To: Design
Subject: Kick-off, desktop robot arm

University labs and teaching groups ask us for a small robot arm that students can program from a PC. We will build a desktop servo arm with five axes and a parallel gripper, about 120 a year.

What it must do:
- Reach at least 420 mm from its waist axis to the grip point, on every bearing round the base.
- Lift 100 g at half reach, with jolts of 2 g on the load. It must also pass through full stretch with that load, but need not hold it there. Duty is short pick-and-place moves with rests between.
- Grip objects up to 40 mm wide with 5 N a side.
- Return to a taught point within 5 mm.
- Report position, load and temperature of every axis to the PC.
- Have a resting position in which the supply can be cut without the arm dropping.

What it must fit:
- A base area of 280 x 180 mm, plugs not counted, fixed to a wooden bench with M4 screws. Students carry it between rooms, so 2 kg at most.
- Our stock 12 V, 5 A supply, with a 5.5 x 2.5 mm barrel plug, centre positive, and a micro-USB lead.
- Dry indoor rooms. No sealing against dust or water is needed.

Cost: material and bought parts should stay under 1,000 euros an arm. Drives will take most of that, so spend on them only where the load asks for it.

We are a small builder of teaching robots. There is no money for moulds or dies, and two people assemble everything by hand. Labs will repair these arms themselves, so any drive must come out with hand tools.

---

**What the shoulder has to carry**

The worst static case is the arm stretched level with 100 g at the grip point. I lay out 150 mm of upper arm, 150 mm of forearm, 65 mm to the roll flange and 93.5 mm to the grip point. The elbow sits 50 mm off the upper arm's line, so full stretch is √(150² + 50²) + 150 + 65 + 93.5 = 467 mm.

I estimate the moving masses as 0.26 kg at 105 mm, 0.22 kg at 240, 0.09 kg at 350 and 0.16 kg at 420, plus the load at 467. Their moment is 2.2 N m. A 2 g jolt on the load adds 0.2 x 9.81 x 0.467 = 0.9 N m, which makes 3.1. The elbow sees 1.1 and 1.7 N m, the wrist pitch 0.37 and 0.68.

Motors in the base with belts up the arm would lighten these figures, but they need pulleys, tensioners and hours of fitting. I put a bus servo in each joint instead. It brings motor, gears, encoder, driver and temperature sensor in one case, and a lab can swap it with a key.

Two sizes share one case of 46.5 x 28.5 x 34 mm: a strong one with 4.1 N m at stall and a light one with 1.5. The light one would stall at the shoulder, and at the elbow under a jolt. So those two axes get strong servos, and waist, wrist pitch, wrist roll and gripper get light ones. A second strong servo at the shoulder would run cooler, but the cost aim and the short duty speak against it. The price is that 2.2 N m is over half of stall, while a fifth (0.82 N m) is advised for steady running. Elbow and wrist pitch are above their fifth there too, with 1.1 N m against 0.82 and 0.37 against 0.30. Full stretch is therefore passed through, and the controller parks the arm when a servo reports 60 °C.

**Links and joints without moulds**

Both links are sawn 20 x 20 mm slotted aluminium profile. Under 2.2 N m the upper arm's 128 mm tilts by at most 2200 x 128 / (69,000 x 7,200) = 0.0006 rad, or 0.2 mm at the grip point 309 mm beyond the elbow. A solid printed bar of the same size, at about 2 GPa, would give up to 3.3 mm. That would count in full against the 5 mm allowed when a student teaches a point with the arm held up by hand. The slots also take the fixing nuts and the leads.

The odd shapes between bars and servos are printed. Machining them would cost labour, and 120 a year pays for no mould. I choose PETG because PLA softens near the 60 °C at which the arm parks.

A one-sided bracket would hang each link on the servo's output bearing alone. I use a fork instead, with one cheek on the horn and one on an idler at the servo's back. Each cheek has a 1.2 mm deep seat and five M2 screws in holes drilled to 2.05 mm, so the screws work as dowels. At stall each screw on the horn carries 4.1 / (5 x 0.008) = 103 N, over 4 mm of plastic. Both forks are the same part.

The elbow servo stands square below the end of the upper arm. Half the bar's pocket, 4.6 mm of wall and the servo's 35.25 mm tail make up the 50 mm offset. The pitch servo lies in line with the forearm. Two 2 mm aluminium cheeks carry the roll servo, cut flat and set on 4.75 mm printed spacers, so they need no bends.

**A waist that turns without winding up its leads**

If the turntable stood on the waist servo's horn, 3.1 N m would act on a 16 mm screw circle, a couple of about 190 N. A bought slewing ring with a 95 mm ball race brings that to about 33 N. The servo turns the ring through a printed coupling with four leaves 1.6 mm thick, which yield up and down, so the ring bears the arm. With the arm stretched, the inertia is about 0.077 kg m². The steady 0.3 N m then gives 4 rad/s², less the ring's friction, and the controller ramps the waist to suit.

A slip ring would pass power and data without limit, but the brief asks only for every bearing, and half a turn each way gives that. The two leads to the arm run in a 6 mm sleeve, in a loop of 43 mm radius round the waist servo. Its bend rolls a quarter turn each way as the waist turns half a turn.

One chain for all six servos could overload its 3 A plugs, since shoulder and elbow alone draw 4.6 A at stall. A hub board in a box behind the drum therefore feeds three leads, each through a 2.5 A fuse; fuses and holders aren't in the model yet. At full load and reach they carry about 0.3, 1.2 and 1.3 A, together 2.8 of the supply's 5 A. From the elbow on, the lead goes from servo to servo, in the forearm's slot and round the wrist.

Drum and box are printed. They stand on two 3 mm layers of laser-cut ABS, and the lower layer holds a cable channel that a single sheet would need milled. Behind the shoulder, a printed cradle takes the upper arm when it leans back 103° from upright. The cradle alone would leave the forearm to sink under about 0.5 N m and the wrist to tip over. So the print that holds the elbow servo has a rest on which the folded forearm's fork lies, 29 mm from the elbow's axis and with about 17 N. The print that holds the pitch servo has another, on which the back of the roll servo leans. Both stand to the right of the leads.

**The hand**

Fingers that swing would not stay parallel, and racks would put printed teeth in the open. I take a 14 mm double crank with two 25.5 mm aluminium links, which push two printed carriages along a 10 x 10 mm rail. The pads open to 46 mm. Brass bushes carry the four pivots.

The crank has least force when the links stand square to it, where each acts at the full 14 mm from the axis. At 0.3 N m a link then pulls 0.15 / 0.014 = 10.7 N. I estimate that the guide's friction leaves 6 N at the pad with a coefficient of 0.1, and 4.6 N with 0.15. The rail has to be greased.

**Putting it together**

Inserts go into the prints first. The waist servo, with its lead, is screwed into the drum, and the drum onto the plates. Coupling and ring follow, with the sleeve tied at two marks, then box, disc and shoulder servo. Each link is built on the bench with its lead in the open slot, and its fork is pushed onto horn and idler until the seats stop it. The wrist follows, then the gripper. For service, the elbow and wrist pitch servos come out with their case and horn screws. For the shoulder's and the waist's the disc has to come off first. The lid comes off with thumb screws.

**Against the memo**

- Reach: met, 467 mm against 420.
- Every bearing: met, 180° each way.
- 100 g at half reach and through full stretch: met on torque, with 3.1 N m at the shoulder under a jolt against 4.1 at stall. Heating over a lesson is to be tested. A tool-down lift at half reach takes about 1.3 N m, also above the steady 0.82, so long holds are out. Heat goes with the square of torque, so such lifts may fill about (0.82 / 1.3)² = 40% of the time, with the arm parked in between. If lessons ask for more, the shoulder needs the second strong servo.
- 40 mm objects: met, 46 mm.
- 5 N a side: to be tested, as it depends on the grease. At a coefficient of 0.15 it is missed, with 4.6 N; the carriages then need longer guides.
- 5 mm return: to be tested. One encoder step is 0.09°, or 0.7 mm at full stretch; gear play comes on top.
- Readings from every axis: met, over the servo bus.
- Rest without power: met, with the waist straight, the upper arm in the cradle, and forearm and wrist each folded 90° onto their rests. The forearm then rises by 13°, so the wrist leans 13° past upright. Its masses, 42 and 112 mm from the pitch axis, hold it there with (0.09 x 42 + 0.16 x 112) x 9.81 x sin 13° = 48 N mm. There are no brakes, so the whole arm sinks if the plug is pulled anywhere else.
- Base area: met, 246.5 x 153 mm against 280 x 180, with M4 holes along the edge.
- Mass: I carry 1.8 kg as a rough figure; to be weighed.
- Supply and leads: met in normal running. All six servos stalled would ask for 10.2 A; then servos shut down or a fuse opens. The fuses don't guard the supply itself, so its behaviour above 5 A has to be checked, and the drives' PWM limits set to suit.
- Cost: not costed; the parts list has to be priced against the 1,000 euros before release. Four light servos, printed shapes, flat sheet and sawn profile serve it.
- No moulds or dies, and drives that come out with hand tools: met.

One more weak spot is the roll servo. Its horn alone carries the gripper, with about 3 N x 93.5 mm = 0.28 N m of bending from the jolted load plus 0.16 x 9.81 x 0.047 = 0.07 N m from the gripper's own weight. The single horn keeps the wrist short, but this stays open: the 0.35 N m has to be checked against what the servo's output bearing may take. If that is less, the gripper mount needs a bearing of its own. I will also watch it for play.

design.py (build123d, millimetres) builds the pieces and their assembly, and ends with product, the parts list, where each made piece names the folder of its shop programs. Its other words: bodies: what moves as one, the first standing still; joins: how the copies of a body hold; joints: a tree, each at 0 in the pose drawn; flexible: thin and springy; loops: pins that close a linkage; cables: drawn only; order: each copy with the way it comes from, and how far; show: about six seconds of the product at work; stands: false if it is held, hung or bolted down; mounted: what a wall, door or bench holds; yearly: how many are made in a year; spec: the ratings, loads, sizes and flows of such a product; drives: what moves each axis; tools: tool points with their payload. Part 1 of 2:

FILE: design.py
"""ReactorX-150: a desktop arm with five axes and a parallel gripper, driven by six bus servos."""

from math import acos, asin, atan2, cos, degrees, hypot, radians, sin

from build123d import *


UPPER_ARM, ELBOW_OFFSET, FOREARM, WRIST = 150, 50, 150, 65
GRIP_POINT = 93.5  # from the roll horn
POSE = {"waist": 2, "shoulder": -59.5, "elbow": 27.5, "wrist pitch": 51.5, "wrist roll": 45.5, "grip": 50}

# Fits
FIT = 0.15  # a side, round a bar or a servo in a print
LEAD_IN = 0.6
CLEAR = {2: 2.4, 2.5: 2.9, 3: 3.4, 4: 4.5, 5: 5.5}  # clearance holes
FITTED = {2: 2.05, 4: 4.1}  # drilled in a jig, as in the servo maker's frames, so that the screws also work as dowels
PITCH = {2: 0.4, 2.5: 0.45, 3: 0.5, 4: 0.7, 5: 0.8}
SHEET, THIN_SHEET = 3, 2
WASHER_T = 0.5
BRIDGE_STEP, RIB = 0.6, 3

# Dynamixel X430 servo: output along z through the origin, long end toward -x
SERVO_L, SERVO_W, SERVO_H = 46.5, 28.5, 34
SERVO_NOSE = 11.25
SERVO_TAIL = SERVO_L - SERVO_NOSE
SERVO_MID = SERVO_NOSE - SERVO_L / 2
SERVO_FACE = SERVO_H / 2
SERVO_CORNER = 2
CORNER_HOLES = [(SERVO_MID + x, y) for x in (20, -20) for y in (11, -11)]
CORNER_RECESS, CORNER_THREAD = 1.6, 9
HOLE_ROWS = (6, -6)  # z of the holes in sides and ends
SIDE_HOLES, END_HOLES = (SERVO_MID + 8, SERVO_MID - 16), (8, -8)
STRONG_CASE_DEPTH, LIGHT_CASE_DEPTH = 3.5, 4  # of those holes; a screw may enter the strong case by 3
STRONG_HORN_DEPTH = 2.5  # of the M2 holes in strong horns and idlers; a screw may enter by 2
NOTCH_X, NOTCH_L, NOTCH_Y, NOTCH_Z = -14, 12, 8, -8.5  # the recess of each bus socket
SOCKET_Y, SOCKET_DEPTH = 10.8, 4
HORN_D, HORN_T, HORN_PCD, HORN_BOSS, SHAFT_D = 20.5, 4.5, 16, 1.8, 6
HORN_FACE = SERVO_FACE + 2
HORN_SEAT, HORN_PILOT, HORN_HUB = HORN_D + 0.2, 1.2, 24.4  # the recess that centres a print on a horn, and the hub round it
HORN_FLOOR, HORN_HEAD_BORE, CENTRE_BORE = 4, 4.4, 6  # under and round the horn screws' heads, and round the centre screw's
PLUG = (9.5, 3.8, 6.5)  # JST EHR-3
PIN_PITCH, WIRE_D = 2.5, 1.4

# Base: x forward, y left
FOOT_D, FOOT_H = 8, 2.2
DECK = FOOT_H + 2 * SHEET
PLATE_FLATS, PLATE_TAIL, PLATE_WIDE, PLATE_CORNER = 153, -170, 107, 19
BENCH_PCD, BENCH_HOLE, BENCH_REAR = 152.5, 4.5, (-150, 48)
FOOT_INSET, ACCESS_HOLE = 7.5, 6  # a foot stands beside each bench screw
CABLE_PORTS, PORT = (-86, -48), (16, 16)  # the bus dives under the deck between box and drum
DRUM_H, DRUM_FLATS = 57.3, 131
DRUM_FLOOR, DRUM_BORE = 3, 122.6
TUNNEL_WIDE, TUNNEL_H, TUNNEL_END = 13.6, 4.5, 36  # takes the bus on under the loop's track and the waist servo; it passes a plug
DRUM_SIDE = [(70.9, 0), (68.2, 15.5), (65.5, 30), (64.5, 44), (64.3, DRUM_H)]  # radius, height
SERVO_PAD, SEAT_RIM, SEAT_WALL, PILLAR_D = 6, 1.5, 6, 11
RING_OD, RING_RACE, RING_ID, RING_T, RING_STEP = 120, 95, 70, 9, 1  # slewing ring
RING_PCD_OUT, RING_PCD_IN, RING_HEAD_DEEP = 107, 84, 2.4
RING_SEAT = DECK + 48
RING_TOP = RING_SEAT + RING_STEP + RING_T
DISC_D, DISC_HOLE = 129, 4.2
DISC_TOP = RING_TOP + SHEET
SHOULDER_Z = DISC_TOP + SERVO_TAIL
WAIST_Z = DECK + SERVO_PAD + SERVO_FACE
COUPLING_LEAF, COUPLING_PAD = (10, 1.6), 3
COUPLING_H = RING_TOP - RING_T - WAIST_Z - HORN_FACE
SLEEVE_D = 6
GROMMET_AT, GROMMET_HOLE, GROMMET_BORE, GROMMET_OD, GROMMET_LIP = (22.5, -5), 12, 8, 16, 2
STRAP, STRAP_HEAD = (2.5, 1), (4.7, 3.6, 5)  # cable tie
LUG_L, LUG_T, LUG_NECK, LUG_NOTCH = 13, 6, 4, 5.5  # the lug that it straps the sleeve to
LOOP_R, LOOP_LOW, LOOP_HIGH = 43, DECK + 11, 47  # the sleeve's loop round the waist servo
LOOP_START, LOOP_BEND = -35, -190  # the angles of its fixed tie, and of the start of its bend as the arm stands

# Electronics box and cradle
BOX_FRONT, BOX_REAR, BOX_WIDE, BOX_H, BOX_CORNER = -73, -167.5, 83, 26, 13.5
BOX_WALL, BOX_FLOOR, BOX_BOSS = 2.5, 2, 6
COLUMN_D = 8.6
COLUMNS = [(x, y) for x in (-93.5, -151.5) for y in (39, -39)]
LID_TOP = DECK + BOX_H + SHEET
HUB_AT, HUB, HUB_CORNER, HUB_HOLES = (-131.5, -10), (66, 32, 1.6), 2, (58, 24)  # power hub board
JACK_FRONT, JACK_AXIS = 13.7, 6.5
JACK_X = JACK_FRONT - HUB[0] / 2
JACK_TABS = [(0, 0, 90), (-6, 0, 90), (-3, -4.7, 0)]
HUB_SOCKETS, HUB_SOCKET_H = {"adapter": (24, 0), "waist": (17.5, 0), "shoulder": (11, 8), "elbow": (11, -8)}, 6
JACK_WINDOW, USB_WINDOW = (12, 12, 3), (13, 10, 1)  # the latter passes the largest micro-USB overmould, 10.6 x 8.5
ADAPTER_AT, ADAPTER, ADAPTER_HOLES = (-140.5, 17.5), (48, 18, 14.6), (16, -16)
CRADLE_X, CRADLE_T, CRADLE_WIDE = -92, 23, 39.5  # its back stays 2 clear of the parked elbow socket
CRADLE_H, CRADLE_SLOPE = 51.5, 13  # the parked upper arm leans so far below level
NOTCH_FLARE, NOTCH_WIDE, NOTCH_MOUTH = 14.5, 21, 35
CRADLE_FOOT, EAR_T, EAR_R, EAR_BASE, CRADLE_BOLT_Z = (43, 86, 3.8), 4.5, 6, 28, 6
CRADLE_FLARE = 10.5

# Links: x along the link from its joint, y along the joint's axis
BAR, BAR_SLOT, BAR_LIP, BAR_CORE, BAR_ROOM, BAR_HOLE = 20, 6.2, 1.6, 7.8, 11, 4.2  # 20 x 20 profile, slot 6
BAR_START, UPPER_BAR_END, FORE_BAR_END = 22, 150, 112.5
BEVEL, CABLE_HOLE = 3, 12  # the hole passes a bus plug
FORK_TIP, FORK_THROAT, FORK_END, FORK_WIDE, FORK_HIGH = -3, 21, 54, 46, 28.5
HORN_NOTCH = 10
FORK_SCREWS, FORK_CABLE = (30, 44), 28.5
FORK_HORN_ANGLES, CHEEK_HORN_ANGLES = (-90, -45, 0, 45, 90), (-90, 0, 90)
TIES = [(18.5, 7), (18.5, -7)]
LINK_SCREW_TIP, LINK_HEAD_BORE, FORK_SCREW_L, SOCKET_SCREW_L = 4.5, 10, 16, 14
SOCKET_WIDE = 43
ELBOW_MOUTH, ELBOW_RIM, ELBOW_BACK = 111, -26.5, 14.25
ELBOW_SIDE = [(ELBOW_MOUTH + BEVEL, ELBOW_BACK), (ELBOW_MOUTH, ELBOW_BACK - BEVEL), (ELBOW_MOUTH, -11), (113.5, -15.5), (129, -24.3), (134, ELBOW_RIM),
              (165.3, ELBOW_RIM), (167.3, -20), (167.3, -10), (153, ELBOW_BACK)]
ELBOW_SCREWS, ELBOW_CABLE = (124.5, 138.5), 131
WRIST_MOUTH, WRIST_RIM = 74.5, 125
WRIST_HALF_SIDE = [(WRIST_MOUTH, 11.3), (77.5, 14.3), (108, 17.8), (122.5, 17.8), (WRIST_RIM, 15.5)]
WRIST_SCREWS, WRIST_CABLE = (86, 100), 106
REST_Y, REST_WIDE = -12.5, 11  # the rests of the parked forearm and wrist stand to the right of the leads
ELBOW_REST, WRIST_REST = (121, 12, 21), (99, 12)  # middle, length and height with its root; foot of the slope, inside the socket
ROLL_SERVO_X = WRIST - HORN_FACE
CHEEK_HOLES = [(ROLL_SERVO_X + z, -x) for x in SIDE_HOLES for z in HOLE_ROWS]
CHEEK_HUB, CHEEK_RIM, CHEEK_WINDOW_AT, CHEEK_WINDOW = 11, 3.3, (23.5, 4.4), (15, 7, 14)
SPACER_T = HORN_FACE - SERVO_W / 2

# Gripper: plates are drawn with x across the jaws and y up; stations are measured from the roll horn
MOUNT_T, MOUNT_SCREWS_AT, MOUNT_SCREWS = 8, 3.6, (0, -2 * SERVO_MID)
TAB_L, TAB_H, TAB_BEND, TAB_RELIEF, BACK_WINDOW = 31, 11, 2, 1.2, (12, 12)  # the back plate's bent tabs
MOUNT_WIDE = SERVO_W - 2 * (THIN_SHEET + FIT)  # the tabs slip over it, and their screws draw them in
GRIP_BACK = MOUNT_T + THIN_SHEET
GRIP_SERVO = GRIP_BACK + SERVO_FACE
WING_BACK = GRIP_SERVO + SERVO_FACE
WING_FRONT = WING_BACK + THIN_SHEET
GRIP_HOLES = [(y, -x) for x, y in CORNER_HOLES]
POST_X, POST_D, POST_L, WING_R, WING_CHIN = 46, 6, 15, 5.8, -13
RAIL, RAIL_L, RAIL_SLOT, RAIL_LIP, RAIL_CORE, RAIL_ROOM, RAIL_HOLE = 10, 102, 3.2, 1, 4, 5.8, 2  # 10 x 10 profile, slot 3
RAIL_AT = WING_FRONT + POST_L + RAIL / 2
CRANK_R, CRANK_T, CRANK_HUB, CRANK_TIP, CRANK_BORE = 14, 3, 10.4, 4.6, 9
LINK_L, LINK_BOW, LINK_WIDE, LINK_EYE, LINK_BORE = 25.5, 7.4, 6.4, 8, 4.6
LINK_BACK, END_PLAY = WING_FRONT + 3, 0.3  # the links pass over the wing plate's screws
CRANK_BACK = LINK_BACK + SHEET + END_PLAY
BUSH_D, BUSH_BORE, BUSH_L, BUSH_CHAMFER = 4.5, 3.1, 3.5, 0.3
CARRIAGE_BOSS = LINK_BACK - END_PLAY + BUSH_L
JAW_PIVOT = (4.5, 5)  # outward and up from the carriage's middle, so that the link pulls nearly along the rail
CARRIAGE_BACK, CARRIAGE_FRONT, CARRIAGE_T, CARRIAGE_H = -7.5, 9, 8, 26.6
GUIDE_OUT, GUIDE_HALF, GUIDE_H, GUIDE_PLAY, GUIDE_LEAD_IN = 9.5, 7.5, 13.6, 0.3, 0.4
FINGER_SCREWS, FINGER_TAB, FINGER_HEAD = (10, -10), 5, (5.2, 1)
FINGER_FACE = -CARRIAGE_T / 2 - FINGER_TAB
FINGER_TIP, FINGER_BACK = 42.5, [(38, 0.3), (16, 6.5)]
FINGER_POCKET, FINGER_SLOT, FINGER_WALL = (13.5, 36.5, 16.6), 3.5, 2.5
PAD_AT, PAD = 29.5, (23, 21, 1)
OPENING, PAD_SQUEEZE = 46, 0.4  # between the pads; shut, the crank runs on until each pad is squeezed
JAW_RANGE = [PAD[2] - FINGER_FACE + gap for gap in (-PAD_SQUEEZE, OPENING / 2)]  # of a carriage from the tool's axis

LOW = (Align.CENTER, Align.CENTER, Align.MIN)
HIGH = (Align.CENTER, Align.CENTER, Align.MAX)
CUT = Mode.SUBTRACT


def polar(radius, angles):
    return [(radius * cos(radians(a)), radius * sin(radians(a))) for a in angles]


def mirrored(half):
    """A closed outline from its half above the x axis."""
    return half + [(x, -y) for x, y in reversed(half)]


DIAGONALS, SQUARE = (45, 135, 225, 315), (0, 90, 180, 270)
HORN_HOLES = polar(HORN_PCD / 2, range(0, 360, 45))
FOUR_HORN_HOLES, CRANK_HOLES = polar(HORN_PCD / 2, DIAGONALS), polar(HORN_PCD / 2, SQUARE[1::2])
FORK_HOLES = polar(HORN_PCD / 2, FORK_HORN_ANGLES)
RING_OUTER_HOLES = polar(RING_PCD_OUT / 2, DIAGONALS)
DISC_SCREWS, COUPLING_SCREWS = polar(RING_PCD_IN / 2, DIAGONALS), polar(RING_PCD_IN / 2, SQUARE)
DRUM_LUG = Rot(0, 0, LOOP_START) * Pos(LOOP_R, 0, LOOP_LOW - DECK) * Rot(0, 0, 90)
COUPLING_LUG = Pos(GROMMET_AT[0], -19, COUPLING_H - SLEEVE_D / 2) * Rot(0, 0, 90)
BENCH_ANGLES = [22.5 + 45 * k for k in range(-3, 3)]
FEET = polar(BENCH_PCD / 2 - FOOT_INSET, BENCH_ANGLES) + mirrored([(BENCH_REAR[0] + FOOT_INSET, BENCH_REAR[1])])
ADAPTER_SCREWS = [(ADAPTER_AT[0] + x, ADAPTER_AT[1]) for x in ADAPTER_HOLES]
SHOULDER_HOLES = [(y, z) for y in END_HOLES for z in HOLE_ROWS]
HUB_SCREWS = [(sx * HUB_HOLES[0] / 2, sy * HUB_HOLES[1] / 2) for sx in (1, -1) for sy in (1, -1)]


def pocket(mouth, wide, high, deep, lead_in=LEAD_IN):
    """The room of a rectangular pocket with a lead-in; the mouth's normal points out of the piece."""
    with BuildPart(mode=Mode.PRIVATE) as room:
        with BuildSketch(mouth):
            Rectangle(wide + 2 * lead_in, high + 2 * lead_in)
        extrude(amount=-lead_in, taper=45)
        with BuildSketch(mouth):
            Rectangle(wide, high)
        extrude(amount=-deep)
    return room.part


def facing(at, normal, x=(1, 0, 0)):
    return Plane(origin=at, x_dir=x, z_dir=normal)


def bridge_steps(ceiling, hole, span):
    """The room of two shallow steps round a hole in a printed ceiling, so that straight beads bridge it; the plane's normal points up."""
    with BuildPart(mode=Mode.PRIVATE) as room:
        with Locations(ceiling):
            Box(hole, span, BRIDGE_STEP, align=LOW)
            Box(hole, hole, 2 * BRIDGE_STEP, align=LOW)
    return room.part


def link_screw_holes(stations, wide, length):
    """The room of the M5 screws that reach the bar's side slots, with their counterbores."""
    with BuildPart(mode=Mode.PRIVATE) as room:
        with Locations(*[facing((x, 0, 0), (0, side, 0)) for x in stations for side in (1, -1)]):
            Cylinder(CLEAR[5] / 2, wide / 2, align=LOW)
            with Locations((0, 0, LINK_SCREW_TIP + length)):
                Cylinder(LINK_HEAD_BORE / 2, wide / 2, align=LOW)
    return room.part


def horn_room(high):
    """The room that a printed hub leaves for a horn, whose face lies on z = 0, and for its screws"""
    with BuildPart(mode=Mode.PRIVATE) as room:
        Cylinder(HORN_SEAT / 2, HORN_PILOT, align=HIGH)
        with Locations((0, 0, -HORN_PILOT)):
            Cone(HORN_SEAT / 2 + 0.4, HORN_SEAT / 2, 0.4, align=LOW)
        Cylinder(CENTRE_BORE / 2, 2, align=LOW)
        with Locations(*FOUR_HORN_HOLES):
            Cylinder(FITTED[2] / 2, HORN_FLOOR, align=LOW)
            with Locations((0, 0, HORN_FLOOR)):
                Cylinder(HORN_HEAD_BORE / 2, high - HORN_FLOOR, align=LOW)
    return room.part


def tie_lug(foot=0):
    """Lies beside the sleeve, which runs along x; a cable tie goes round both, in the notch"""
    with BuildPart(mode=Mode.PRIVATE) as lug:
        with Locations((0, SLEEVE_D / 2, SLEEVE_D / 2)):
            Box(LUG_L, LUG_T, SLEEVE_D + foot, align=(Align.CENTER, Align.MIN, Align.MAX))
            with Locations((0, LUG_NECK, 0)):
                Box(LUG_NOTCH, LUG_T, SLEEVE_D, align=(Align.CENTER, Align.MIN, Align.MAX), mode=CUT)
            with Locations((0, 0, -SLEEVE_D)):
                Box(LUG_NOTCH, LUG_T, SLEEVE_D, align=(Align.CENTER, Align.MIN, Align.MAX), mode=CUT)
    return lug.part


# ---------------------------------------------------------------- base

def deck_outline():
    """Both layers of the base: an octagon with a tail for the box, and the holes that they share."""
    with BuildSketch() as deck:
        RegularPolygon(PLATE_FLATS / 2, 8, major_radius=False, rotation=22.5)
        Polygon(*mirrored([(0, PLATE_WIDE / 2), (PLATE_TAIL + PLATE_CORNER, PLATE_WIDE / 2), (PLATE_TAIL, PLATE_WIDE / 2 - PLATE_CORNER)]), align=None)
        fillet(deck.vertices(), 1)
        with Locations(*polar(BENCH_PCD / 2, BENCH_ANGLES), *mirrored([BENCH_REAR])):
            Circle(BENCH_HOLE / 2, mode=CUT)
        with Locations(*RING_OUTER_HOLES, *COLUMNS):
            Circle(CLEAR[3] / 2, mode=CUT)
        with Locations(*CORNER_HOLES, *ADAPTER_SCREWS):
            Circle(ACCESS_HOLE / 2, mode=CUT)  # a key reaches the screws of waist servo and adapter
    return deck.sketch


def make_base_plate():
    with BuildPart() as plate:
        extrude(deck_outline(), SHEET)
        with BuildSketch(), Locations(*[(x, 0) for x in CABLE_PORTS]):
            RectangleRounded(*PORT, 2)
        extrude(amount=SHEET, mode=CUT)
    return plate.part


def make_under_plate():
    with BuildPart() as plate:
        extrude(deck_outline(), SHEET)
        with BuildSketch(), Locations((sum(CABLE_PORTS) / 2, 0)):
            RectangleRounded(CABLE_PORTS[1] - CABLE_PORTS[0] + PORT[0], PORT[1], 2)  # cable channel
        extrude(amount=SHEET, mode=CUT)
    return plate.part


def make_drum():
    seat, pilot, ledge = RING_SEAT - DECK, RING_OD / 2 + 0.25, RING_OD / 2 - 4
    port = CABLE_PORTS[1] - PORT[0] / 2
    with BuildPart() as drum:
        with BuildSketch(Plane.XZ):
            with BuildLine():
                Spline(*DRUM_SIDE)
                Polyline(DRUM_SIDE[-1], (pilot + LEAD_IN, DRUM_H), (pilot, DRUM_H - LEAD_IN), (pilot, seat), (ledge, seat), (ledge, seat - 2),
                         (DRUM_BORE / 2, seat - 9), (DRUM_BORE / 2, DRUM_FLOOR), (0, DRUM_FLOOR), (0, 0), DRUM_SIDE[0])
            make_face()
        revolve(axis=Axis.Z)
        with BuildSketch():
            RegularPolygon(DRUM_FLATS / 2 - 0.1, 8, major_radius=False, rotation=22.5)
        extrude(amount=DRUM_H, mode=Mode.INTERSECT)  # eight flats, which run out in arches
        with BuildSketch(), PolarLocations((RING_PCD_OUT + DRUM_BORE) / 4 - 1.5, 4, DIAGONALS[0]):
            SlotOverall(PILLAR_D + 3, PILLAR_D)  # pillars under the slewing ring
        extrude(amount=seat)
        with BuildSketch():  # seat of the waist servo, with ribs to the wall
            with Locations((SERVO_MID, 0)):
                Rectangle(SERVO_L + 2 * SEAT_WALL, SERVO_W + 2 * SEAT_WALL)
            with GridLocations(0, SERVO_W - RIB, 1, 2):
                Rectangle(DRUM_BORE, RIB)
            Rectangle(DRUM_BORE / 2, SERVO_W, align=(Align.MAX, Align.CENTER))  # roofs the cable port, so that the sleeve rolls over it
        extrude(amount=SERVO_PAD + SEAT_RIM)
        add(pocket(facing((SERVO_MID, 0, SERVO_PAD + SEAT_RIM), (0, 0, 1)), SERVO_L + 2 * FIT, SERVO_W + 2 * FIT, SEAT_RIM), mode=CUT)
        with Locations((NOTCH_X, 0, SERVO_PAD)):
            Box(NOTCH_L, SERVO_W + 2 * SEAT_WALL, SEAT_RIM, align=LOW, mode=CUT)  # way for the servo's lead
        add(DRUM_LUG * tie_lug(foot=LOOP_LOW - DECK - SLEEVE_D / 2 - DRUM_FLOOR))
        with Locations(*[facing((x, y, 0), (0, 0, -1)) for x, y in CORNER_HOLES]):
            CounterBoreHole(CLEAR[2.5] / 2, 2.6, DRUM_FLOOR, SERVO_PAD)
        for x, y in CORNER_HOLES:
            add(bridge_steps(Pos(x, y, DRUM_FLOOR), CLEAR[2.5], 5.2), mode=CUT)
        with Locations(*[(x, y, seat) for x, y in RING_OUTER_HOLES]):
            Cylinder(2.5, 10, align=HIGH, mode=CUT)  # for heat-set inserts M4
        with Locations(*RING_OUTER_HOLES):
            Cylinder(2, 8, align=LOW, mode=CUT)  # for heat-set inserts M3
        with BuildSketch() as tunnel, Locations((port, 0)):  # the base plate shuts it from below; its mouth lies ahead of the servo's seat
            RectangleRounded(TUNNEL_END - port, TUNNEL_WIDE, 2, align=(Align.MIN, Align.CENTER))
        extrude(amount=DRUM_FLOOR, mode=CUT)
        extrude(Pos(0, 0, DRUM_FLOOR) * tunnel.sketch, TUNNEL_H - DRUM_FLOOR, taper=45, mode=CUT)  # sloped sides shorten the roof's bridge
    return drum.part


def make_coupling():
    """Four leaves under the inner ring turn it, and give 0.3 up or down under 10 N, so that the ring and not the servo bears the arm"""
    wide, thick = COUPLING_LEAF
    root = (COUPLING_LUG * Pos((LUG_L + LUG_NOTCH) / 4, (SLEEVE_D + LUG_T) / 2)).position
    with BuildPart() as coupling:
        with Locations((0, 0, COUPLING_H)):
            Cylinder(HORN_HUB / 2, COUPLING_H + HORN_PILOT, align=HIGH)
            with PolarLocations(0, 2, 0, 180):
                Box(RING_PCD_IN, wide, thick, align=HIGH)
            with Locations(*COUPLING_SCREWS):
                Cylinder(wide / 2, COUPLING_PAD, align=HIGH)
                Hole(FITTED[4] / 2)
            with PolarLocations(0, 1, degrees(atan2(root.Y, root.X))):
                Box(hypot(root.X, root.Y), RIB, SLEEVE_D, align=(Align.MIN, Align.CENTER, Align.MAX))  # holds the lug out under the grommet
        add(COUPLING_LUG * tie_lug())
        add(horn_room(COUPLING_H), mode=CUT)
    return coupling.part


def make_disc():
    with BuildPart() as disc:
        with BuildSketch():
            Circle(DISC_D / 2)
            with Locations(*DISC_SCREWS):
                Circle(DISC_HOLE / 2, mode=CUT)
            with Locations(*SHOULDER_HOLES):
                Circle(CLEAR[2.5] / 2, mode=CUT)
            with Locations(GROMMET_AT):
                Circle(GROMMET_HOLE / 2, mode=CUT)
        extrude(amount=SHEET)
    return disc.part


def box_outline(inset=0):
    with BuildSketch() as plan:
        Polygon(*mirrored([(BOX_FRONT, BOX_WIDE / 2), (BOX_REAR + BOX_CORNER, BOX_WIDE / 2), (BOX_REAR, BOX_WIDE / 2 - BOX_CORNER)]), align=None)
        if inset:
            offset(amount=-inset, kind=Kind.INTERSECTION)
        fillet(plan.vertices(), 1.5)
        with Locations(*COLUMNS):
            Circle(COLUMN_D / 2, mode=CUT if inset else Mode.ADD)
    return plan.sketch


def make_box():
    bosses = [(HUB_AT[0] + x, HUB_AT[1] + y) for x, y in HUB_SCREWS]
    with BuildPart() as box:
        extrude(box_outline(), BOX_H)
        extrude(Pos(0, 0, BOX_FLOOR) * box_outline(BOX_WALL), BOX_H, dir=(0, 0, 1), mode=CUT)
        with Locations(*bosses):
            Cylinder(4, BOX_BOSS, align=LOW)  # carry the hub board
        with BuildSketch():  # ledges from the wall carry the adapter
            with Locations(*[(ADAPTER_AT[0] + x, ADAPTER_AT[1] - ADAPTER[1] / 2 + 1) for x in ADAPTER_HOLES]):
                Rectangle(10, BOX_WIDE / 2, align=(Align.CENTER, Align.MIN))
            add(box_outline(), mode=Mode.INTERSECT)
        extrude(amount=BOX_BOSS)
        with Locations(*[facing((ADAPTER_AT[0] + x, ADAPTER_AT[1], 0), (0, 0, -1)) for x in ADAPTER_HOLES]):
            CounterBoreHole(CLEAR[2.5] / 2, 2.6, BOX_BOSS / 2, BOX_BOSS)
        for x in ADAPTER_HOLES:
            add(bridge_steps(Pos(ADAPTER_AT[0] + x, ADAPTER_AT[1], BOX_BOSS / 2), CLEAR[2.5], 5.2), mode=CUT)
        with Locations(*[(x, y, BOX_BOSS) for x, y in bosses]):
            Cylinder(2, 5, align=HIGH, mode=CUT)  # for heat-set inserts M3
        with Locations(*COLUMNS), Locations((0, 0, 0), (0, 0, BOX_H - 9)):
            Cylinder(2, 9, align=LOW, mode=CUT)  # for heat-set inserts M3
        with BuildSketch(), Locations((CABLE_PORTS[0], 0)):
            RectangleRounded(*PORT, 2)
        extrude(amount=BOX_FLOOR, mode=CUT)
        with BuildSketch(Plane.YZ.offset(BOX_REAR)):  # windows for the supply's plug and the USB lead
            with Locations((HUB_AT[1], BOX_BOSS + HUB[2] + JACK_AXIS)):
                RectangleRounded(*JACK_WINDOW)
            with Locations((ADAPTER_AT[1], BOX_BOSS + ADAPTER[2] / 2)):
                RectangleRounded(*USB_WINDOW)
        extrude(amount=BOX_WALL, mode=CUT)
    return box.part


def make_lid():
    with BuildPart() as lid:
        extrude(box_outline(), SHEET)
        with Locations(*COLUMNS):
            Hole(CLEAR[3] / 2)
    return lid.part


def make_hub_board():
    """Joins the 12 V inlet, through three fuses, to four bus sockets"""
    with BuildPart() as board:
        with BuildSketch():
            RectangleRounded(*HUB[:2], HUB_CORNER)
            with Locations(*HUB_SCREWS):
                Circle(1.6, mode=CUT)
            with Locations(*HUB_SOCKETS.values()), GridLocations(0, PIN_PITCH, 1, 3):
                Circle(0.95 / 2, mode=CUT)
            for x, y, turn in JACK_TABS:
                with Locations((JACK_X + x, y)):
                    SlotOverall(3, 1, rotation=turn, mode=CUT)
        extrude(amount=HUB[2])
    return board.part


def make_cradle_foot():
    long, wide, thick = CRADLE_FOOT
    with BuildPart() as foot:
        with BuildSketch():
            RectangleRounded(long, wide, 2)
            with Locations(*[(x - CRADLE_X, y) for x, y in COLUMNS[:2]]):
                Circle(CLEAR[3] / 2, mode=CUT)
        extrude(amount=thick)
        with BuildSketch(Plane.XZ):
            Polygon((CRADLE_T / 2 + FIT, thick), (CRADLE_T / 2 + FIT + EAR_T, thick), (CRADLE_T / 2 + FIT + 1, thick + CRADLE_FLARE),
                    (CRADLE_T / 2 + FIT, thick + CRADLE_FLARE), align=None)  # flares beside the ears
            mirror(about=Plane.YZ)
        extrude(amount=CRADLE_WIDE / 2, both=True)
        with BuildSketch(Plane.YZ.offset(CRADLE_T / 2 + FIT), Plane.YZ.offset(-CRADLE_T / 2 - FIT - EAR_T)):
            Polygon(*[(y, x) for x, y in mirrored([(thick, EAR_BASE / 2), (thick + CRADLE_BOLT_Z + 2, EAR_BASE / 2 - 3),
                                                   (thick + CRADLE_BOLT_Z + EAR_R, EAR_R)])], align=None)
        extrude(amount=EAR_T, dir=(1, 0, 0))
        with Locations(Plane.YZ), Locations((0, thick + CRADLE_BOLT_Z)):
            Hole(CLEAR[4] / 2)
    return foot.part


def make_cradle():
    top = Plane(origin=(0, 0, CRADLE_H)).rotated((0, -CRADLE_SLOPE, 0))
    shoulder = Vector(-CRADLE_X, 0, SHOULDER_Z - LID_TOP - CRADLE_FOOT[2])
    floor = top.to_local_coords(shoulder).Z - BAR / 2  # the parked bar lies flat on it
    with BuildPart() as cradle:
        Box(CRADLE_T, CRADLE_WIDE, CRADLE_H + 10, align=LOW)
        split(bisect_by=top, keep=Keep.BOTTOM)
        with BuildSketch(Plane(origin=top.origin, x_dir=top.z_dir, z_dir=top.x_dir)):
            Polygon(*mirrored([(1, NOTCH_MOUTH / 2), (0, NOTCH_MOUTH / 2), (-NOTCH_FLARE, NOTCH_WIDE / 2), (floor, NOTCH_WIDE / 2)]), align=None)
        extrude(amount=CRADLE_T, both=True, mode=CUT)
        with Locations(Plane.YZ), Locations((0, CRADLE_BOLT_Z)):
            Hole(CLEAR[4] / 2)
    return cradle.part


# ---------------------------------------------------------------- arm

def slotted_section(size, slot, lip, core, room, hole, web, corner):
    """A square profile with a T-slot in each face."""
    out = size / 2
    with BuildSketch() as section:
        RectangleRounded(size, size, corner)
        with PolarLocations(0, 4):
            Polygon(*mirrored([(out, slot / 2), (out - lip, slot / 2), (out - lip, room / 2), (room / 2 + web, room / 2), (core / 2, core / 2 - web)]),
                    align=None, mode=CUT)
        Circle(hole / 2, mode=CUT)
    return section.sketch


def link_bar(end):
    with BuildPart() as bar:
        extrude(slotted_section(BAR, BAR_SLOT, BAR_LIP, BAR_CORE, BAR_ROOM, BAR_HOLE, web=1.1, corner=1), end - BAR_START)
    return bar.part


def make_upper_arm_bar():
    return link_bar(UPPER_BAR_END)


def make_forearm_bar():
    return link_bar(FORE_BAR_END)


def make_fork():
    """Straddles a servo: one cheek on the horn, one on the idler. It is pushed on until their rims stop in its seats."""
    bore = BAR + 2 * FIT
    with BuildPart() as fork:
        with Locations(((FORK_TIP + FORK_END) / 2, 0)):
            Box(FORK_END - FORK_TIP, FORK_WIDE, FORK_HIGH)
        chamfer([e for e in fork.edges() if e.center().X > FORK_TIP + 1], BEVEL)
        with BuildSketch(Plane.XZ):
            with Locations((FORK_TIP, 0)):
                RectangleRounded(2 * FORK_END, FORK_HIGH + 0.2, 5, align=(Align.MIN, Align.CENTER))
            Circle(HORN_NOTCH / 2, mode=CUT)
            Rectangle(-2 * FORK_TIP, HORN_NOTCH, align=(Align.MAX, Align.CENTER), mode=CUT)
            with Locations(*FORK_HOLES):
                Circle(FITTED[2] / 2, mode=CUT)
            with Locations(*TIES):
                Circle(CLEAR[2] / 2, mode=CUT)
        extrude(amount=FORK_WIDE, both=True, mode=Mode.INTERSECT)
        mouth = facing((FORK_TIP, 0, 0), (-1, 0, 0), (0, 1, 0))
        add(pocket(mouth, 2 * (HORN_FACE - HORN_PILOT), 2 * FORK_HIGH, FORK_THROAT - FORK_TIP), mode=CUT)
        add(pocket(mouth, 2 * HORN_FACE, HORN_SEAT, -FORK_TIP), mode=CUT)
        with Locations(Plane.XZ):
            Cylinder(HORN_SEAT / 2, 2 * HORN_FACE, mode=CUT)  # seats of horn and idler
        add(pocket(facing((FORK_END, 0, 0), (1, 0, 0), (0, 1, 0)), bore, bore, FORK_END - BAR_START - FIT), mode=CUT)
        with BuildSketch():  # the bore narrows behind the bar's end, which stops there
            Polygon(*mirrored([(BAR_START + FIT, bore / 2), (FORK_THROAT, BAR / 2 - (BAR_START - FORK_THROAT))]), align=None)
        extrude(amount=bore / 2, both=True, mode=CUT)
        add(link_screw_holes(FORK_SCREWS, FORK_WIDE, FORK_SCREW_L), mode=CUT)
        with Locations((FORK_CABLE, 0)):
            Hole(CABLE_HOLE / 2)
    return fork.part


def make_elbow_socket():
    """Holds the elbow servo square to the end of the upper arm's bar."""
    with BuildPart() as socket:
        with BuildSketch(Plane.XZ):
            Polygon(*ELBOW_SIDE, align=None)
        extrude(amount=SOCKET_WIDE / 2, both=True)
        chamfer(socket.faces().filter_by(Axis.Y).edges(), BEVEL)
        with Locations((ELBOW_REST[0], REST_Y, FORK_HIGH / 2 - ELBOW_OFFSET)):  # the folded forearm's fork lies on it
            Box(ELBOW_REST[1], REST_WIDE, ELBOW_REST[2], align=LOW)
        add(pocket(facing((ELBOW_MOUTH, 0, 0), (-1, 0, 0), (0, 1, 0)), BAR + 2 * FIT, BAR + 2 * FIT, UPPER_BAR_END - ELBOW_MOUTH), mode=CUT)
        add(pocket(facing((UPPER_ARM, 0, ELBOW_RIM), (0, 0, -1)), SERVO_W + 2 * FIT, SERVO_H + 2 * FIT, SERVO_TAIL - ELBOW_OFFSET - ELBOW_RIM), mode=CUT)
        add(link_screw_holes(ELBOW_SCREWS, SOCKET_WIDE, SOCKET_SCREW_L), mode=CUT)
        with Locations(Plane.XZ), Locations(*[(UPPER_ARM + y, -ELBOW_OFFSET - x) for x, y in CORNER_HOLES[2:]]):
            Hole(CLEAR[2.5] / 2)
        with Locations((ELBOW_CABLE, 0)):
            Cylinder(CABLE_HOLE / 2, -ELBOW_RIM, align=HIGH, mode=CUT)
    return socket.part


def make_wrist_socket():
    """Holds the pitch servo in line with the forearm's bar."""
    with BuildPart() as socket:
        with BuildSketch(Plane.XZ):
            Polygon(*mirrored(WRIST_HALF_SIDE), align=None)
        extrude(amount=SOCKET_WIDE / 2, both=True)
        chamfer(socket.faces().filter_by(Axis.Y).edges(), BEVEL)
        (foot, root), top = WRIST_REST, ROLL_SERVO_X - SERVO_FACE
        with BuildSketch(Plane.XZ.offset(-REST_Y)):  # the back of the roll servo leans on it when the arm is parked
            Polygon((foot, root), (foot + top - root, top), (WRIST_RIM, top), (WRIST_RIM, root), align=None)
        extrude(amount=REST_WIDE / 2, both=True)
        add(pocket(facing((WRIST_MOUTH, 0, 0), (-1, 0, 0), (0, 1, 0)), BAR + 2 * FIT, BAR + 2 * FIT, FORE_BAR_END - WRIST_MOUTH), mode=CUT)
        add(pocket(facing((WRIST_RIM, 0, 0), (1, 0, 0), (0, 1, 0)), SERVO_H + 2 * FIT, SERVO_W + 2 * FIT, WRIST_RIM - FOREARM + SERVO_TAIL), mode=CUT)
        add(link_screw_holes(WRIST_SCREWS, SOCKET_WIDE, SOCKET_SCREW_L), mode=CUT)
        with Locations(Plane.XZ), Locations(*[(FOREARM + x, y) for x, y in CORNER_HOLES[2:]]):
            Hole(CLEAR[2.5] / 2)
        with Locations((WRIST_CABLE, 0)):
            Hole(CABLE_HOLE / 2)
    return socket.part


def make_wrist_cheek():
    (front, low), (rear, high) = CHEEK_HOLES[0], CHEEK_HOLES[3]
    nose, top = front + CHEEK_RIM, high + CHEEK_RIM
    with BuildPart() as cheek:
        with BuildSketch() as side:
            with BuildLine():
                ThreePointArc((FORK_TIP, CHEEK_HUB), (19, 15.3), (rear - 2, top))
                Polyline((rear - 2, top), (nose, top), (nose, low - 2.5))
                ThreePointArc((nose, low - 2.5), (24, -8.6), (FORK_TIP, -CHEEK_HUB))
                Line((FORK_TIP, -CHEEK_HUB), (FORK_TIP, CHEEK_HUB))
            make_face()
            fillet(side.vertices(), 3)
            Circle(HORN_NOTCH / 2, mode=CUT)
            Rectangle(-2 * FORK_TIP, HORN_NOTCH, align=(Align.MAX, Align.CENTER), mode=CUT)
            with Locations(*FORK_HOLES):
                Circle(FITTED[2] / 2, mode=CUT)
            with Locations(*CHEEK_HOLES):
                Circle(CLEAR[2.5] / 2, mode=CUT)
            with Locations(CHEEK_WINDOW_AT):
                RectangleRounded(*CHEEK_WINDOW[:2], 2.8, rotation=CHEEK_WINDOW[2], mode=CUT)
        extrude(amount=THIN_SHEET)
    return cheek.part


def make_cheek_spacer():
    """Fills the gap between a cheek and the side of the roll servo."""
    long, high = HOLE_ROWS[0] - HOLE_ROWS[1], SIDE_HOLES[0] - SIDE_HOLES[1]
    with BuildPart() as spacer:
        with BuildSketch():
            RectangleRounded(long + 2 * CHEEK_RIM, high + 2 * CHEEK_RIM, 3)
            RectangleRounded(long - 3, high - 2 * CHEEK_RIM, 2, mode=CUT)
            with GridLocations(long, high, 2, 2):
                Circle(CLEAR[2.5] / 2, mode=CUT)
        extrude(amount=SPACER_T)
    return spacer.part


# ---------------------------------------------------------------- gripper

MOUNT_MOUTHS = [facing((side * MOUNT_WIDE / 2, y, MOUNT_SCREWS_AT), (side, 0, 0), (0, 1, 0)) for side in (1, -1) for y in MOUNT_SCREWS]


def make_gripper_mount():
    """Stands on the roll horn; the back plate lies on it and its tabs straddle it"""
    with BuildPart() as mount:
        with BuildSketch(Plane.XY.offset(-HORN_PILOT)):
            Circle(MOUNT_WIDE / 2)
            with Locations((0, -SERVO_MID)):
                Rectangle(MOUNT_WIDE, TAB_L)
            with Locations((0, HORN_HUB / 2 + 1)):
                RectangleRounded(BACK_WINDOW[0] - 3, BACK_WINDOW[1] - 1, 2, align=(Align.CENTER, Align.MIN), mode=CUT)
        extrude(amount=MOUNT_T + HORN_PILOT)
        with BuildSketch(Plane.XZ), Locations(*[(side * MOUNT_WIDE / 2, MOUNT_T) for side in (1, -1)]):
            RegularPolygon(TAB_BEND - 0.5, 4)  # chamfers lead the tabs on and clear their bends
        extrude(amount=SERVO_L, both=True, mode=CUT)
        add(horn_room(MOUNT_T), mode=CUT)
        with Locations(*[(x, y, MOUNT_T) for x, y in GRIP_HOLES]):
            Cylinder(2.8, MOUNT_T + HORN_PILOT, align=HIGH, mode=CUT)  # room for the heads of the back plate's screws
        with Locations(*MOUNT_MOUTHS):
            Cylinder(1.75, 5, align=HIGH, mode=CUT)  # for heat-set inserts M2.5
    return mount.part


def back_outline(reach):
    """The back plate in the flat, with its tabs reaching so far to each side."""
    with BuildSketch() as back:
        with Locations((0, -SERVO_MID)):
            RectangleRounded(SERVO_W, SERVO_L, 3)
            Rectangle(SERVO_W, TAB_L + 2 * TAB_RELIEF, mode=CUT)
            Rectangle(SERVO_W - 2 * (TAB_BEND + THIN_SHEET), TAB_L + 2 * TAB_RELIEF)
            Rectangle(2 * reach, TAB_L)
            RectangleRounded(*BACK_WINDOW, 2, mode=CUT)
        with Locations(*GRIP_HOLES):
            Circle(CLEAR[2.5] / 2, mode=CUT)
    return back.sketch


def make_back_plate():
    """Screwed to the four rear corners of the gripper's servo, which lies under z = 0."""
    bend = TAB_BEND + THIN_SHEET
    with BuildPart() as plate:
        extrude(back_outline(SERVO_W / 2 - bend), THIN_SHEET)
        with BuildSketch(Plane.XZ.offset(SERVO_MID)):
            with Locations((0, TAB_H)):
                RectangleRounded(SERVO_W, 2 * TAB_H, bend)
                RectangleRounded(SERVO_W - 2 * THIN_SHEET, 2 * (TAB_H - THIN_SHEET), TAB_BEND, mode=CUT)
                Rectangle(SERVO_W, TAB_H, align=(Align.CENTER, Align.MIN), mode=CUT)
            Rectangle(SERVO_W - 2 * bend, 2 * TAB_H, mode=CUT)
        extrude(amount=TAB_L / 2, both=True)
        with Locations(Plane.YZ), Locations(*[(y, GRIP_BACK - MOUNT_SCREWS_AT) for y in MOUNT_SCREWS]):
            Hole(CLEAR[2.5] / 2)
    return plate.part


def make_wing_plate():
    half, tip = SERVO_W / 2, POST_X + 1
    with BuildPart() as plate:
        with BuildSketch() as front:
            with BuildLine():
                Polyline((0, SERVO_TAIL), (half, SERVO_TAIL), (half, 30))
                ThreePointArc((half, 30), (19.5, 17.5), (30.5, 10.3))
                Line((30.5, 10.3), (tip, WING_R))
                ThreePointArc((tip, WING_R), (POST_X + WING_R, 0), (tip, -WING_R))
                Polyline((tip, -WING_R), (half, WING_CHIN), (0, WING_CHIN))
                mirror(about=Plane.YZ)
            make_face()
            fillet(front.vertices().group_by(Axis.Y)[-1].filter_by(lambda v: abs(v.X) > 1), 3)
            Circle(HORN_D / 2 + 0.5, mode=CUT)
            with Locations(*GRIP_HOLES):
                Circle(CLEAR[2.5] / 2, mode=CUT)
            with GridLocations(2 * POST_X, 0, 2, 1):
                Circle(CLEAR[3] / 2, mode=CUT)
        extrude(amount=THIN_SHEET)
    return plate.part


def make_rail():
    with BuildPart() as rail:
        extrude(slotted_section(RAIL, RAIL_SLOT, RAIL_LIP, RAIL_CORE, RAIL_ROOM, RAIL_HOLE, web=0.7, corner=0.5), RAIL_L / 2, both=True)
    return rail.part


def make_crank():
    hub = CRANK_BACK - WING_FRONT
    lean = degrees(acos((CRANK_HUB - CRANK_TIP) / CRANK_R))
    (bx, by), (tx, ty) = polar(CRANK_HUB, [lean])[0], polar(CRANK_TIP, [lean])[0]
    with BuildPart() as crank:
        with BuildSketch():
            SlotOverall(2 * CRANK_HUB, 2 * CRANK_HUB - 2.2, rotation=90)  # narrow where the links' eyes pass
        extrude(amount=hub)
        with BuildSketch(Plane.XY.offset(hub)):
            Circle(CRANK_HUB)
            Polygon(*mirrored([(CRANK_R + tx, ty), (bx, by), (-bx, by), (-CRANK_R - tx, ty)]), align=None)
            with GridLocations(2 * CRANK_R, 0, 2, 1):
                Circle(CRANK_TIP)
                Circle(BUSH_D / 2 + FIT, mode=CUT)
        extrude(amount=CRANK_T)
        Hole(CRANK_BORE / 2)
        with Locations(*CRANK_HOLES):
            Hole(FITTED[2] / 2)
    return crank.part


def make_link():
    """Bowed, to pass round the crank's hub when the jaws are shut."""
    with BuildPart() as link:
        with BuildSketch():
            with BuildLine(mode=Mode.PRIVATE):
                bow = SagittaArc((0, 0), (LINK_L, 0), LINK_BOW)
            SlotArc(bow, LINK_WIDE)
            with Locations((0, 0), (LINK_L, 0)):
                Circle(LINK_EYE / 2)
            Circle(1.5, mode=CUT)  # tapped M3
            with Locations((LINK_L, 0)):
                Circle(LINK_BORE / 2, mode=CUT)
        extrude(amount=SHEET)
    return link.part


def make_pivot_bush():
    with BuildPart() as bush:
        Cylinder(BUSH_D / 2, BUSH_L, align=LOW)
        chamfer(bush.edges().group_by(Axis.Z)[-1], BUSH_CHAMFER)
        Hole(BUSH_BORE / 2)
    return bush.part


def make_carriage():
    """Slides on the greased rail, which runs along y; x is the tool's direction."""
    boss, bore = CARRIAGE_BOSS - RAIL_AT, RAIL + GUIDE_PLAY
    with BuildPart() as carriage:
        with Locations((CARRIAGE_BACK, 0)):
            Box(CARRIAGE_FRONT - CARRIAGE_BACK, CARRIAGE_T, CARRIAGE_H, align=(Align.MIN, Align.CENTER, Align.CENTER))
            chamfer(carriage.edges().filter_by(Axis.Y).group_by(Axis.X)[0], 1)
            Box(CARRIAGE_FRONT - CARRIAGE_BACK, GUIDE_OUT, GUIDE_H, align=(Align.MIN, Align.MIN, Align.CENTER))
        Box(2 * GUIDE_HALF, -FINGER_FACE, GUIDE_H, align=(Align.CENTER, Align.MAX, Align.CENTER))  # the guide runs on through the finger's tab
        with BuildSketch(Plane.YZ.offset(boss)), Locations(JAW_PIVOT):
            Circle(LINK_EYE / 2 - 0.2)  # carries the link's pivot
        extrude(amount=1 - GUIDE_HALF - boss)
        for end, out in ((FINGER_FACE, -1), (GUIDE_OUT, 1)):
            add(pocket(facing((0, end, 0), (0, out, 0)), bore, bore, GUIDE_OUT - FINGER_FACE, GUIDE_LEAD_IN), mode=CUT)
        with Locations(*[facing((0, CARRIAGE_T / 2, z), (0, 1, 0)) for z in FINGER_SCREWS]):
            CounterBoreHole(CLEAR[2.5] / 2, 1.75, 4.5)  # for heat-set inserts M2.5
        with Locations(facing((boss, *JAW_PIVOT), (-1, 0, 0), (0, 1, 0))):
            Cylinder(2, 5, align=HIGH, mode=CUT)  # for a heat-set insert M3
    return carriage.part


def make_finger():
    root, end, wide = FINGER_POCKET
    with BuildPart() as finger:
        with BuildSketch():
            Polygon((CARRIAGE_BACK, FINGER_FACE), (FINGER_TIP, FINGER_FACE), *FINGER_BACK, (CARRIAGE_FRONT + FIT, FINGER_BACK[-1][1]),
                    (CARRIAGE_FRONT + FIT, -CARRIAGE_T / 2), (CARRIAGE_BACK, -CARRIAGE_T / 2), align=None)
        extrude(amount=CARRIAGE_H / 2, both=True)
        chamfer([e for e in finger.edges() if abs(e.center().Z) > 1 and e.center().X > CARRIAGE_FRONT + 1 and e.center().Y > FINGER_FACE + 1], 1.8)
        with Locations((GUIDE_HALF + FIT, 0)):
            Box(FINGER_TIP, 2 * -FINGER_FACE, GUIDE_H + 2 * FIT, align=(Align.MAX, Align.CENTER, Align.CENTER), mode=CUT)  # the tab straddles the guide
        with Locations((root, FINGER_FACE + FINGER_WALL)):
            Box(end - root, CARRIAGE_H, wide, align=(Align.MIN, Align.MIN, Align.CENTER), mode=CUT)
            Box(FINGER_SLOT, CARRIAGE_H, wide, align=(Align.MIN, Align.CENTER, Align.CENTER), mode=CUT)
        with Locations((0, FINGER_FACE)):
            Box(*FINGER_HEAD, CARRIAGE_H, align=(Align.CENTER, Align.MIN, Align.CENTER), mode=CUT)  # sinks the screws' heads below the pad
        with Locations(Plane.XZ), Locations(*[(0, z) for z in FINGER_SCREWS]):
            Hole(CLEAR[2.5] / 2)
    return finger.part


def make_pad():
    with BuildPart() as pad:
        with BuildSketch():
            RectangleRounded(*PAD[:2], 1.5)
        extrude(amount=PAD[2])
    return pad.part


# ---------------------------------------------------------------- bought units

def plug_outline(grow=0):
    """Keyed by two cut corners."""
    long, wide = PLUG[0] / 2 + grow, PLUG[1] / 2 + grow
    with BuildSketch() as outline:
        Polygon((-long, -wide), (long, -wide), (long, wide - 1), (long - 1, wide), (1 - long, wide), (-long, wide - 1), align=None)
    return outline.sketch


SERVO_SOCKETS = {side: Pos(NOTCH_X, side * SOCKET_Y, NOTCH_Z + SOCKET_DEPTH) * Rot(180, 0, 90 - 90 * side) for side in (1, -1)}

CORNER_MOUTHS = [facing((x, y, face * SERVO_FACE), (0, 0, face)) for face in (1, -1) for x, y in CORNER_HOLES]
SIDE_MOUTHS = [facing((x, side * SERVO_W / 2, z), (0, side, 0)) for side in (1, -1) for x in SIDE_HOLES for z in HOLE_ROWS]
END_MOUTHS = [facing((x, y, z), (end, 0, 0), (0, 1, 0)) for x, end in ((-SERVO_TAIL, -1), (SERVO_NOSE, 1)) for y in END_HOLES for z in HOLE_ROWS]


def servo_case(seams, slits, depth):
    """Holds motor, gears, output bearing, encoder and driver."""
    with BuildPart() as case:
        with BuildSketch() as plan:
            with Locations((SERVO_MID, 0)):
                Rectangle(SERVO_L, SERVO_W)
            chamfer(plan.vertices(), SERVO_CORNER)
        extrude(amount=SERVO_FACE, both=True)
        chamfer(case.faces().filter_by(Axis.Z).edges(), 0.4)
        with BuildSketch(*[Plane.XY.offset(z) for z in seams]):
            add(offset(plan.sketch_local, 1, mode=Mode.PRIVATE))
            add(offset(plan.sketch_local, -0.25, kind=Kind.INTERSECTION, mode=Mode.PRIVATE), mode=CUT)
        extrude(amount=0.15, both=True, mode=CUT)
        for face in (1, -1):
            with Locations(facing((0, 0, face * SERVO_FACE), (0, 0, face))):
                CounterBoreHole(SHAFT_D / 2 + 0.03 if face > 0 else 1.5, HORN_D / 2 + 0.3, HORN_T - 1.8, 10)
        with Locations(*CORNER_MOUTHS):
            CounterBoreHole(1.25, 2.45, CORNER_RECESS, CORNER_RECESS + CORNER_THREAD)
        with Locations(*SIDE_MOUTHS, *END_MOUTHS):
            Cylinder(1.25, depth, align=HIGH, mode=CUT)
        with Locations(*[(-8, y, SERVO_FACE) for y in (11, -11)]):
            Cylinder(1, 3, align=HIGH, mode=CUT)
        if slits:
            with Locations(*[(x, side * SERVO_W / 2) for x in SIDE_HOLES for side in (1, -1)]), GridLocations(2, 0, 2, 1):
                Box(0.9, 2, 7, mode=CUT)
            with Locations(*[(x, y) for x in (-SERVO_TAIL, SERVO_NOSE) for y in END_HOLES]), GridLocations(0, 2, 1, 2):
                Box(2, 0.9, 7, mode=CUT)
            with Locations(*[(-SERVO_TAIL, y, z) for y in END_HOLES for z in seams]):
                Box(0.8, 3, 2.5, mode=CUT)  # catches of the covers
        for side, socket in SERVO_SOCKETS.items():
            with Locations((NOTCH_X, side * (NOTCH_Y + SERVO_W / 4), NOTCH_Z)):
                Box(NOTCH_L, SERVO_W / 2, SERVO_FACE, align=HIGH, mode=CUT)
            extrude(socket * plug_outline(), SOCKET_DEPTH, dir=(0, 0, -1), mode=CUT)
    return case.part


def make_strong_servo_case():
    return servo_case(seams=(9, NOTCH_Z + 0.3), slits=False, depth=STRONG_CASE_DEPTH)


def make_light_servo_case():
    return servo_case(seams=(13.5, -12.5), slits=True, depth=LIGHT_CASE_DEPTH)


def horn(boss, depth):
    """The output shaft with its horn, whose face lies on z = 0."""
    with BuildPart() as output:
        Cylinder(HORN_D / 2, HORN_T, align=HIGH)
        chamfer(output.edges().group_by(Axis.Z)[-1], 0.3)
        with Locations(*HORN_HOLES):
            Cylinder(1, depth, align=HIGH, mode=CUT)
        Cylinder(SHAFT_D / 2, 11.5, align=HIGH)
        if boss:
            Cylinder(4, boss, align=LOW)
        with Locations((0, 0, boss)):
            Cylinder(1.25, 8, align=HIGH, mode=CUT)  # for the centre screw
    return output.part


def make_strong_horn():
    return horn(HORN_BOSS, STRONG_HORN_DEPTH)


def make_light_horn():
    return horn(0, HORN_T)


def make_idler():
    with BuildPart() as idler:
        Cylinder(HORN_D / 2, HORN_T, align=HIGH)
        chamfer(idler.edges().group_by(Axis.Z)[-1], 0.3)
        with Locations(*HORN_HOLES):
            Cylinder(1, STRONG_HORN_DEPTH, align=HIGH, mode=CUT)
        CounterBoreHole(SHAFT_D / 2 + 0.03, 4.6, 1.05)
    return idler.part


def make_idler_axle():
    with BuildPart() as axle:
        Cylinder(4.5, 1, align=HIGH)
        Cylinder(SHAFT_D / 2, HORN_T + 0.2, align=HIGH)
        Cylinder(1.5, HORN_T + 6, align=HIGH)
        with BuildSketch():
            RegularPolygon(1.25, 6, major_radius=False)
        extrude(amount=-2, mode=CUT)
    return axle.part


def slewing_ring(outer, inner):
    with BuildPart(mode=Mode.PRIVATE) as ring:
        Cylinder(outer / 2, RING_T, align=LOW)
        Hole(inner / 2)
        chamfer(ring.edges().filter_by(GeomType.CIRCLE), 0.4)
    return ring.part


def make_outer_ring():
    with BuildPart() as ring:
        add(slewing_ring(RING_OD, RING_RACE + 0.1))
        with Locations(*[(x, y, RING_T) for x, y in RING_OUTER_HOLES]):
            CounterBoreHole(CLEAR[4] / 2, 4.25, RING_HEAD_DEEP)
    return ring.part


def make_inner_ring():
    with BuildPart() as ring:
        add(slewing_ring(RING_RACE - 0.1, RING_ID))
        with Locations(*DISC_SCREWS, *COUPLING_SCREWS):
            Hole(2)
    return ring.part


def make_plug():
    with BuildPart() as plug:
        extrude(plug_outline(grow=0.015), PLUG[2])  # a friction fit in its socket
    return plug.part


def make_bus_socket():
    with BuildPart() as socket:
        Box(PLUG[0] + 1, PLUG[1] + 1, HUB_SOCKET_H, align=LOW)
        extrude(Pos(0, 0, HUB_SOCKET_H - SOCKET_DEPTH) * plug_outline(), SOCKET_DEPTH, mode=CUT)
        with GridLocations(PIN_PITCH, 0, 3, 1):
            Box(0.64, 0.64, 3.2, align=HIGH)
    return socket.part


def make_power_socket():
    """Barrel socket 5.5 x 2.5, centre positive; the plug enters from -x."""
    with BuildPart() as jack:
        with Locations((-JACK_FRONT, 0)):
            Box(3.5, 9, 11, align=(Align.MIN, Align.CENTER, Align.MIN))
            Box(14.5, 9, JACK_AXIS, align=(Align.MIN, Align.CENTER, Align.MIN))
        with Locations(facing((-JACK_FRONT, 0, JACK_AXIS), (1, 0, 0), (0, 1, 0))):
            Cylinder(4.05, 14.5, align=LOW)
            Cylinder(3.2, 9.5, align=LOW, mode=CUT)
            with Locations((0, 0, 1)):
                Cylinder(1.225, 9, align=LOW)
        for x, y, turn in JACK_TABS:
            with Locations((x, y)):
                Box(2.4, 0.5, 7 if y else 3.5, rotation=(0, 0, turn), align=Align.CENTER if y else HIGH)
    return jack.part


ADAPTER_SOCKET = facing((ADAPTER[0] / 2 - SOCKET_DEPTH, 0, ADAPTER[2] / 2), (1, 0, 0), (0, 1, 0)).location


def make_adapter():
    with BuildPart() as adapter:
        Box(*ADAPTER, align=LOW)
        fillet(adapter.edges().filter_by(Axis.X), 1.5)
        extrude(ADAPTER_SOCKET * plug_outline(), SOCKET_DEPTH, mode=CUT)
        with Locations((-ADAPTER[0] / 2, 0, ADAPTER[2] / 2)):
            Box(10, 7.5, 2.5, mode=CUT)  # micro-USB socket
        with Locations(*[(x, 0) for x in ADAPTER_HOLES]):
            Cylinder(1.25, 6.5, align=LOW, mode=CUT)
    return adapter.part


# ---------------------------------------------------------------- standard parts

def cap_screw(d, length):
    """ISO 4762"""
    head, key = {2: (3.8, 1.5), 2.5: (4.5, 2), 3: (5.5, 2.5), 4: (7, 3)}[d]
    with BuildPart() as screw:
        Cylinder(head / 2, d, align=LOW)
        chamfer(screw.edges().group_by(Axis.Z)[-1], d / 12)
        Cylinder(d / 2, length, align=HIGH)
        with BuildSketch(Plane.XY.offset(d)):
            RegularPolygon(key / 2, 6, major_radius=False)
        extrude(amount=-0.55 * d, mode=CUT)
    return screw.part


def button_screw(d, length):
    """ISO 7380"""
    head, high, key = {2.5: (4.7, 1.4, 1.5), 3: (5.7, 1.65, 2), 4: (7.6, 2.2, 2.5), 5: (9.5, 2.75, 3)}[d]
    with BuildPart() as screw:
        with BuildSketch(Plane.XZ):
            with BuildLine():
                Polyline((0.2 * head, high), (0, high), (0, -length), (d / 2, -length), (d / 2, 0), (head / 2, 0), (head / 2, 0.15 * high))
                RadiusArc((head / 2, 0.15 * high), (0.2 * head, high), -0.6 * head)
            make_face()
        revolve(axis=Axis.Z)
        with BuildSketch(Plane.XY.offset(high)):
            RegularPolygon(key / 2, 6, major_radius=False)
        extrude(amount=-0.6 * high, mode=CUT)
    return screw.part


def lock_nut(d, flats, high, collar):
    """ISO 10511"""
    with BuildPart() as nut:
        with BuildSketch():
            RegularPolygon(flats / 2, 6, major_radius=False)
        extrude(amount=high)
        Cylinder(0.47 * flats, high + collar, align=LOW)
        Hole(d / 2)
    return nut.part


def sleeve(outer, bore, length, align=LOW):
    with BuildPart() as tube:
        Cylinder(outer / 2, length, align=align)
        Hole(bore / 2)
    return tube.part


def insert(d, length):
    return sleeve(d + 1, d, length, HIGH)


def make_slot_nut():
    """Drop-in nut M5 for slot 6; its shoulders lie on z = 0, the slot runs along x."""
    deep = BAR / 2 - BAR_LIP - BAR_CORE / 2
    with BuildPart() as nut:
        with Locations((1.5, 0)):
            Box(10.5, 9, 3.7, align=HIGH)
            chamfer(nut.edges().filter_by(Axis.X).group_by(Axis.Z)[0], 1.3)
            Box(10.5, 5.8, 0.8, align=LOW)
        with Locations((5, 0, 1 - deep)):
            Sphere(1)  # the sprung ball presses on the slot's floor, and keeps the nut where it is set
        Hole(2.5)
    return nut.part


def make_rail_nut():
    """Slide-in nut M3 for slot 3; its shoulders lie on z = 0. Set flush with the rail's end, it lies under the post."""
    with BuildPart() as nut:
        Box(RAIL_L - 2 * POST_X, 5.5, 1.5, align=HIGH)
        chamfer(nut.edges().filter_by(Axis.X).group_by(Axis.Z)[0], 1.05)
        Hole(1.5)
    return nut.part


def make_grommet():
    """Push-in type for a 3 mm panel, whose upper face lies on z = 0; its lower lip is a cone."""
    hole, bore = GROMMET_HOLE / 2, GROMMET_BORE / 2
    with BuildPart() as grommet:
        with BuildSketch(Plane.XZ) as section:
            Polygon((bore, GROMMET_LIP), (GROMMET_OD / 2, GROMMET_LIP), (GROMMET_OD / 2, 0), (hole, 0), (hole, -SHEET), (hole + 1, -SHEET),
                    (hole - 0.5, -SHEET - GROMMET_LIP), (bore, -SHEET - GROMMET_LIP), align=None)
            fillet(section.vertices().group_by(Axis.Y)[-1], 1)
        revolve(axis=Axis.Z)
    return grommet.part


def make_cable_tie():
    """Drawn tight round the sleeve, which runs along x, and the neck of a lug."""
    wide, thick = STRAP
    with BuildPart() as tie:
        with BuildSketch(Plane.YZ) as loop:
            Circle(SLEEVE_D / 2)
            Rectangle(SLEEVE_D / 2 + LUG_NECK, SLEEVE_D, align=(Align.MIN, Align.CENTER))
            bundle = loop.sketch_local
            offset(amount=thick)
            add(bundle, mode=CUT)
        extrude(amount=wide / 2, both=True)
        with Locations((0, SLEEVE_D / 2 + LUG_NECK)):
            Box(*STRAP_HEAD, align=(Align.CENTER, Align.MIN, Align.CENTER))
    return tie.part


def make_thumb_screw(length):
    with BuildPart() as screw:
        with Locations((0, 0, 9.5)):
            Cylinder(6.2, 4.7, align=HIGH)
            chamfer(screw.edges().filter_by(GeomType.CIRCLE), 0.4)
            with PolarLocations(6.2, 24):
                Box(0.6, 0.6, 10, rotation=(0, 0, 45), mode=CUT)  # knurl
        Cylinder(3.3, 5, align=LOW)
        Cylinder(4, 1.5, align=LOW)
        Cylinder(1.5, length, align=HIGH)
    return screw.part


def make_foot():
    with BuildPart() as foot:
        Cone(FOOT_D / 2 - 0.5, FOOT_D / 2, FOOT_H, align=HIGH)
        fillet(foot.edges().group_by(Axis.Z)[0], 0.7)
    return foot.part


# ---------------------------------------------------------------- where each copy sits

FLIP = Rot(180, 0, 0)
ACROSS = Rot(90, 0, 0)  # a servo's output to the arm's right, a plate's y up
AXIAL = Plane.YZ.location  # z along the link, y up
TAIL_UP = Rot(0, 0, -90)

BASE = Rot(0, 0, -90)
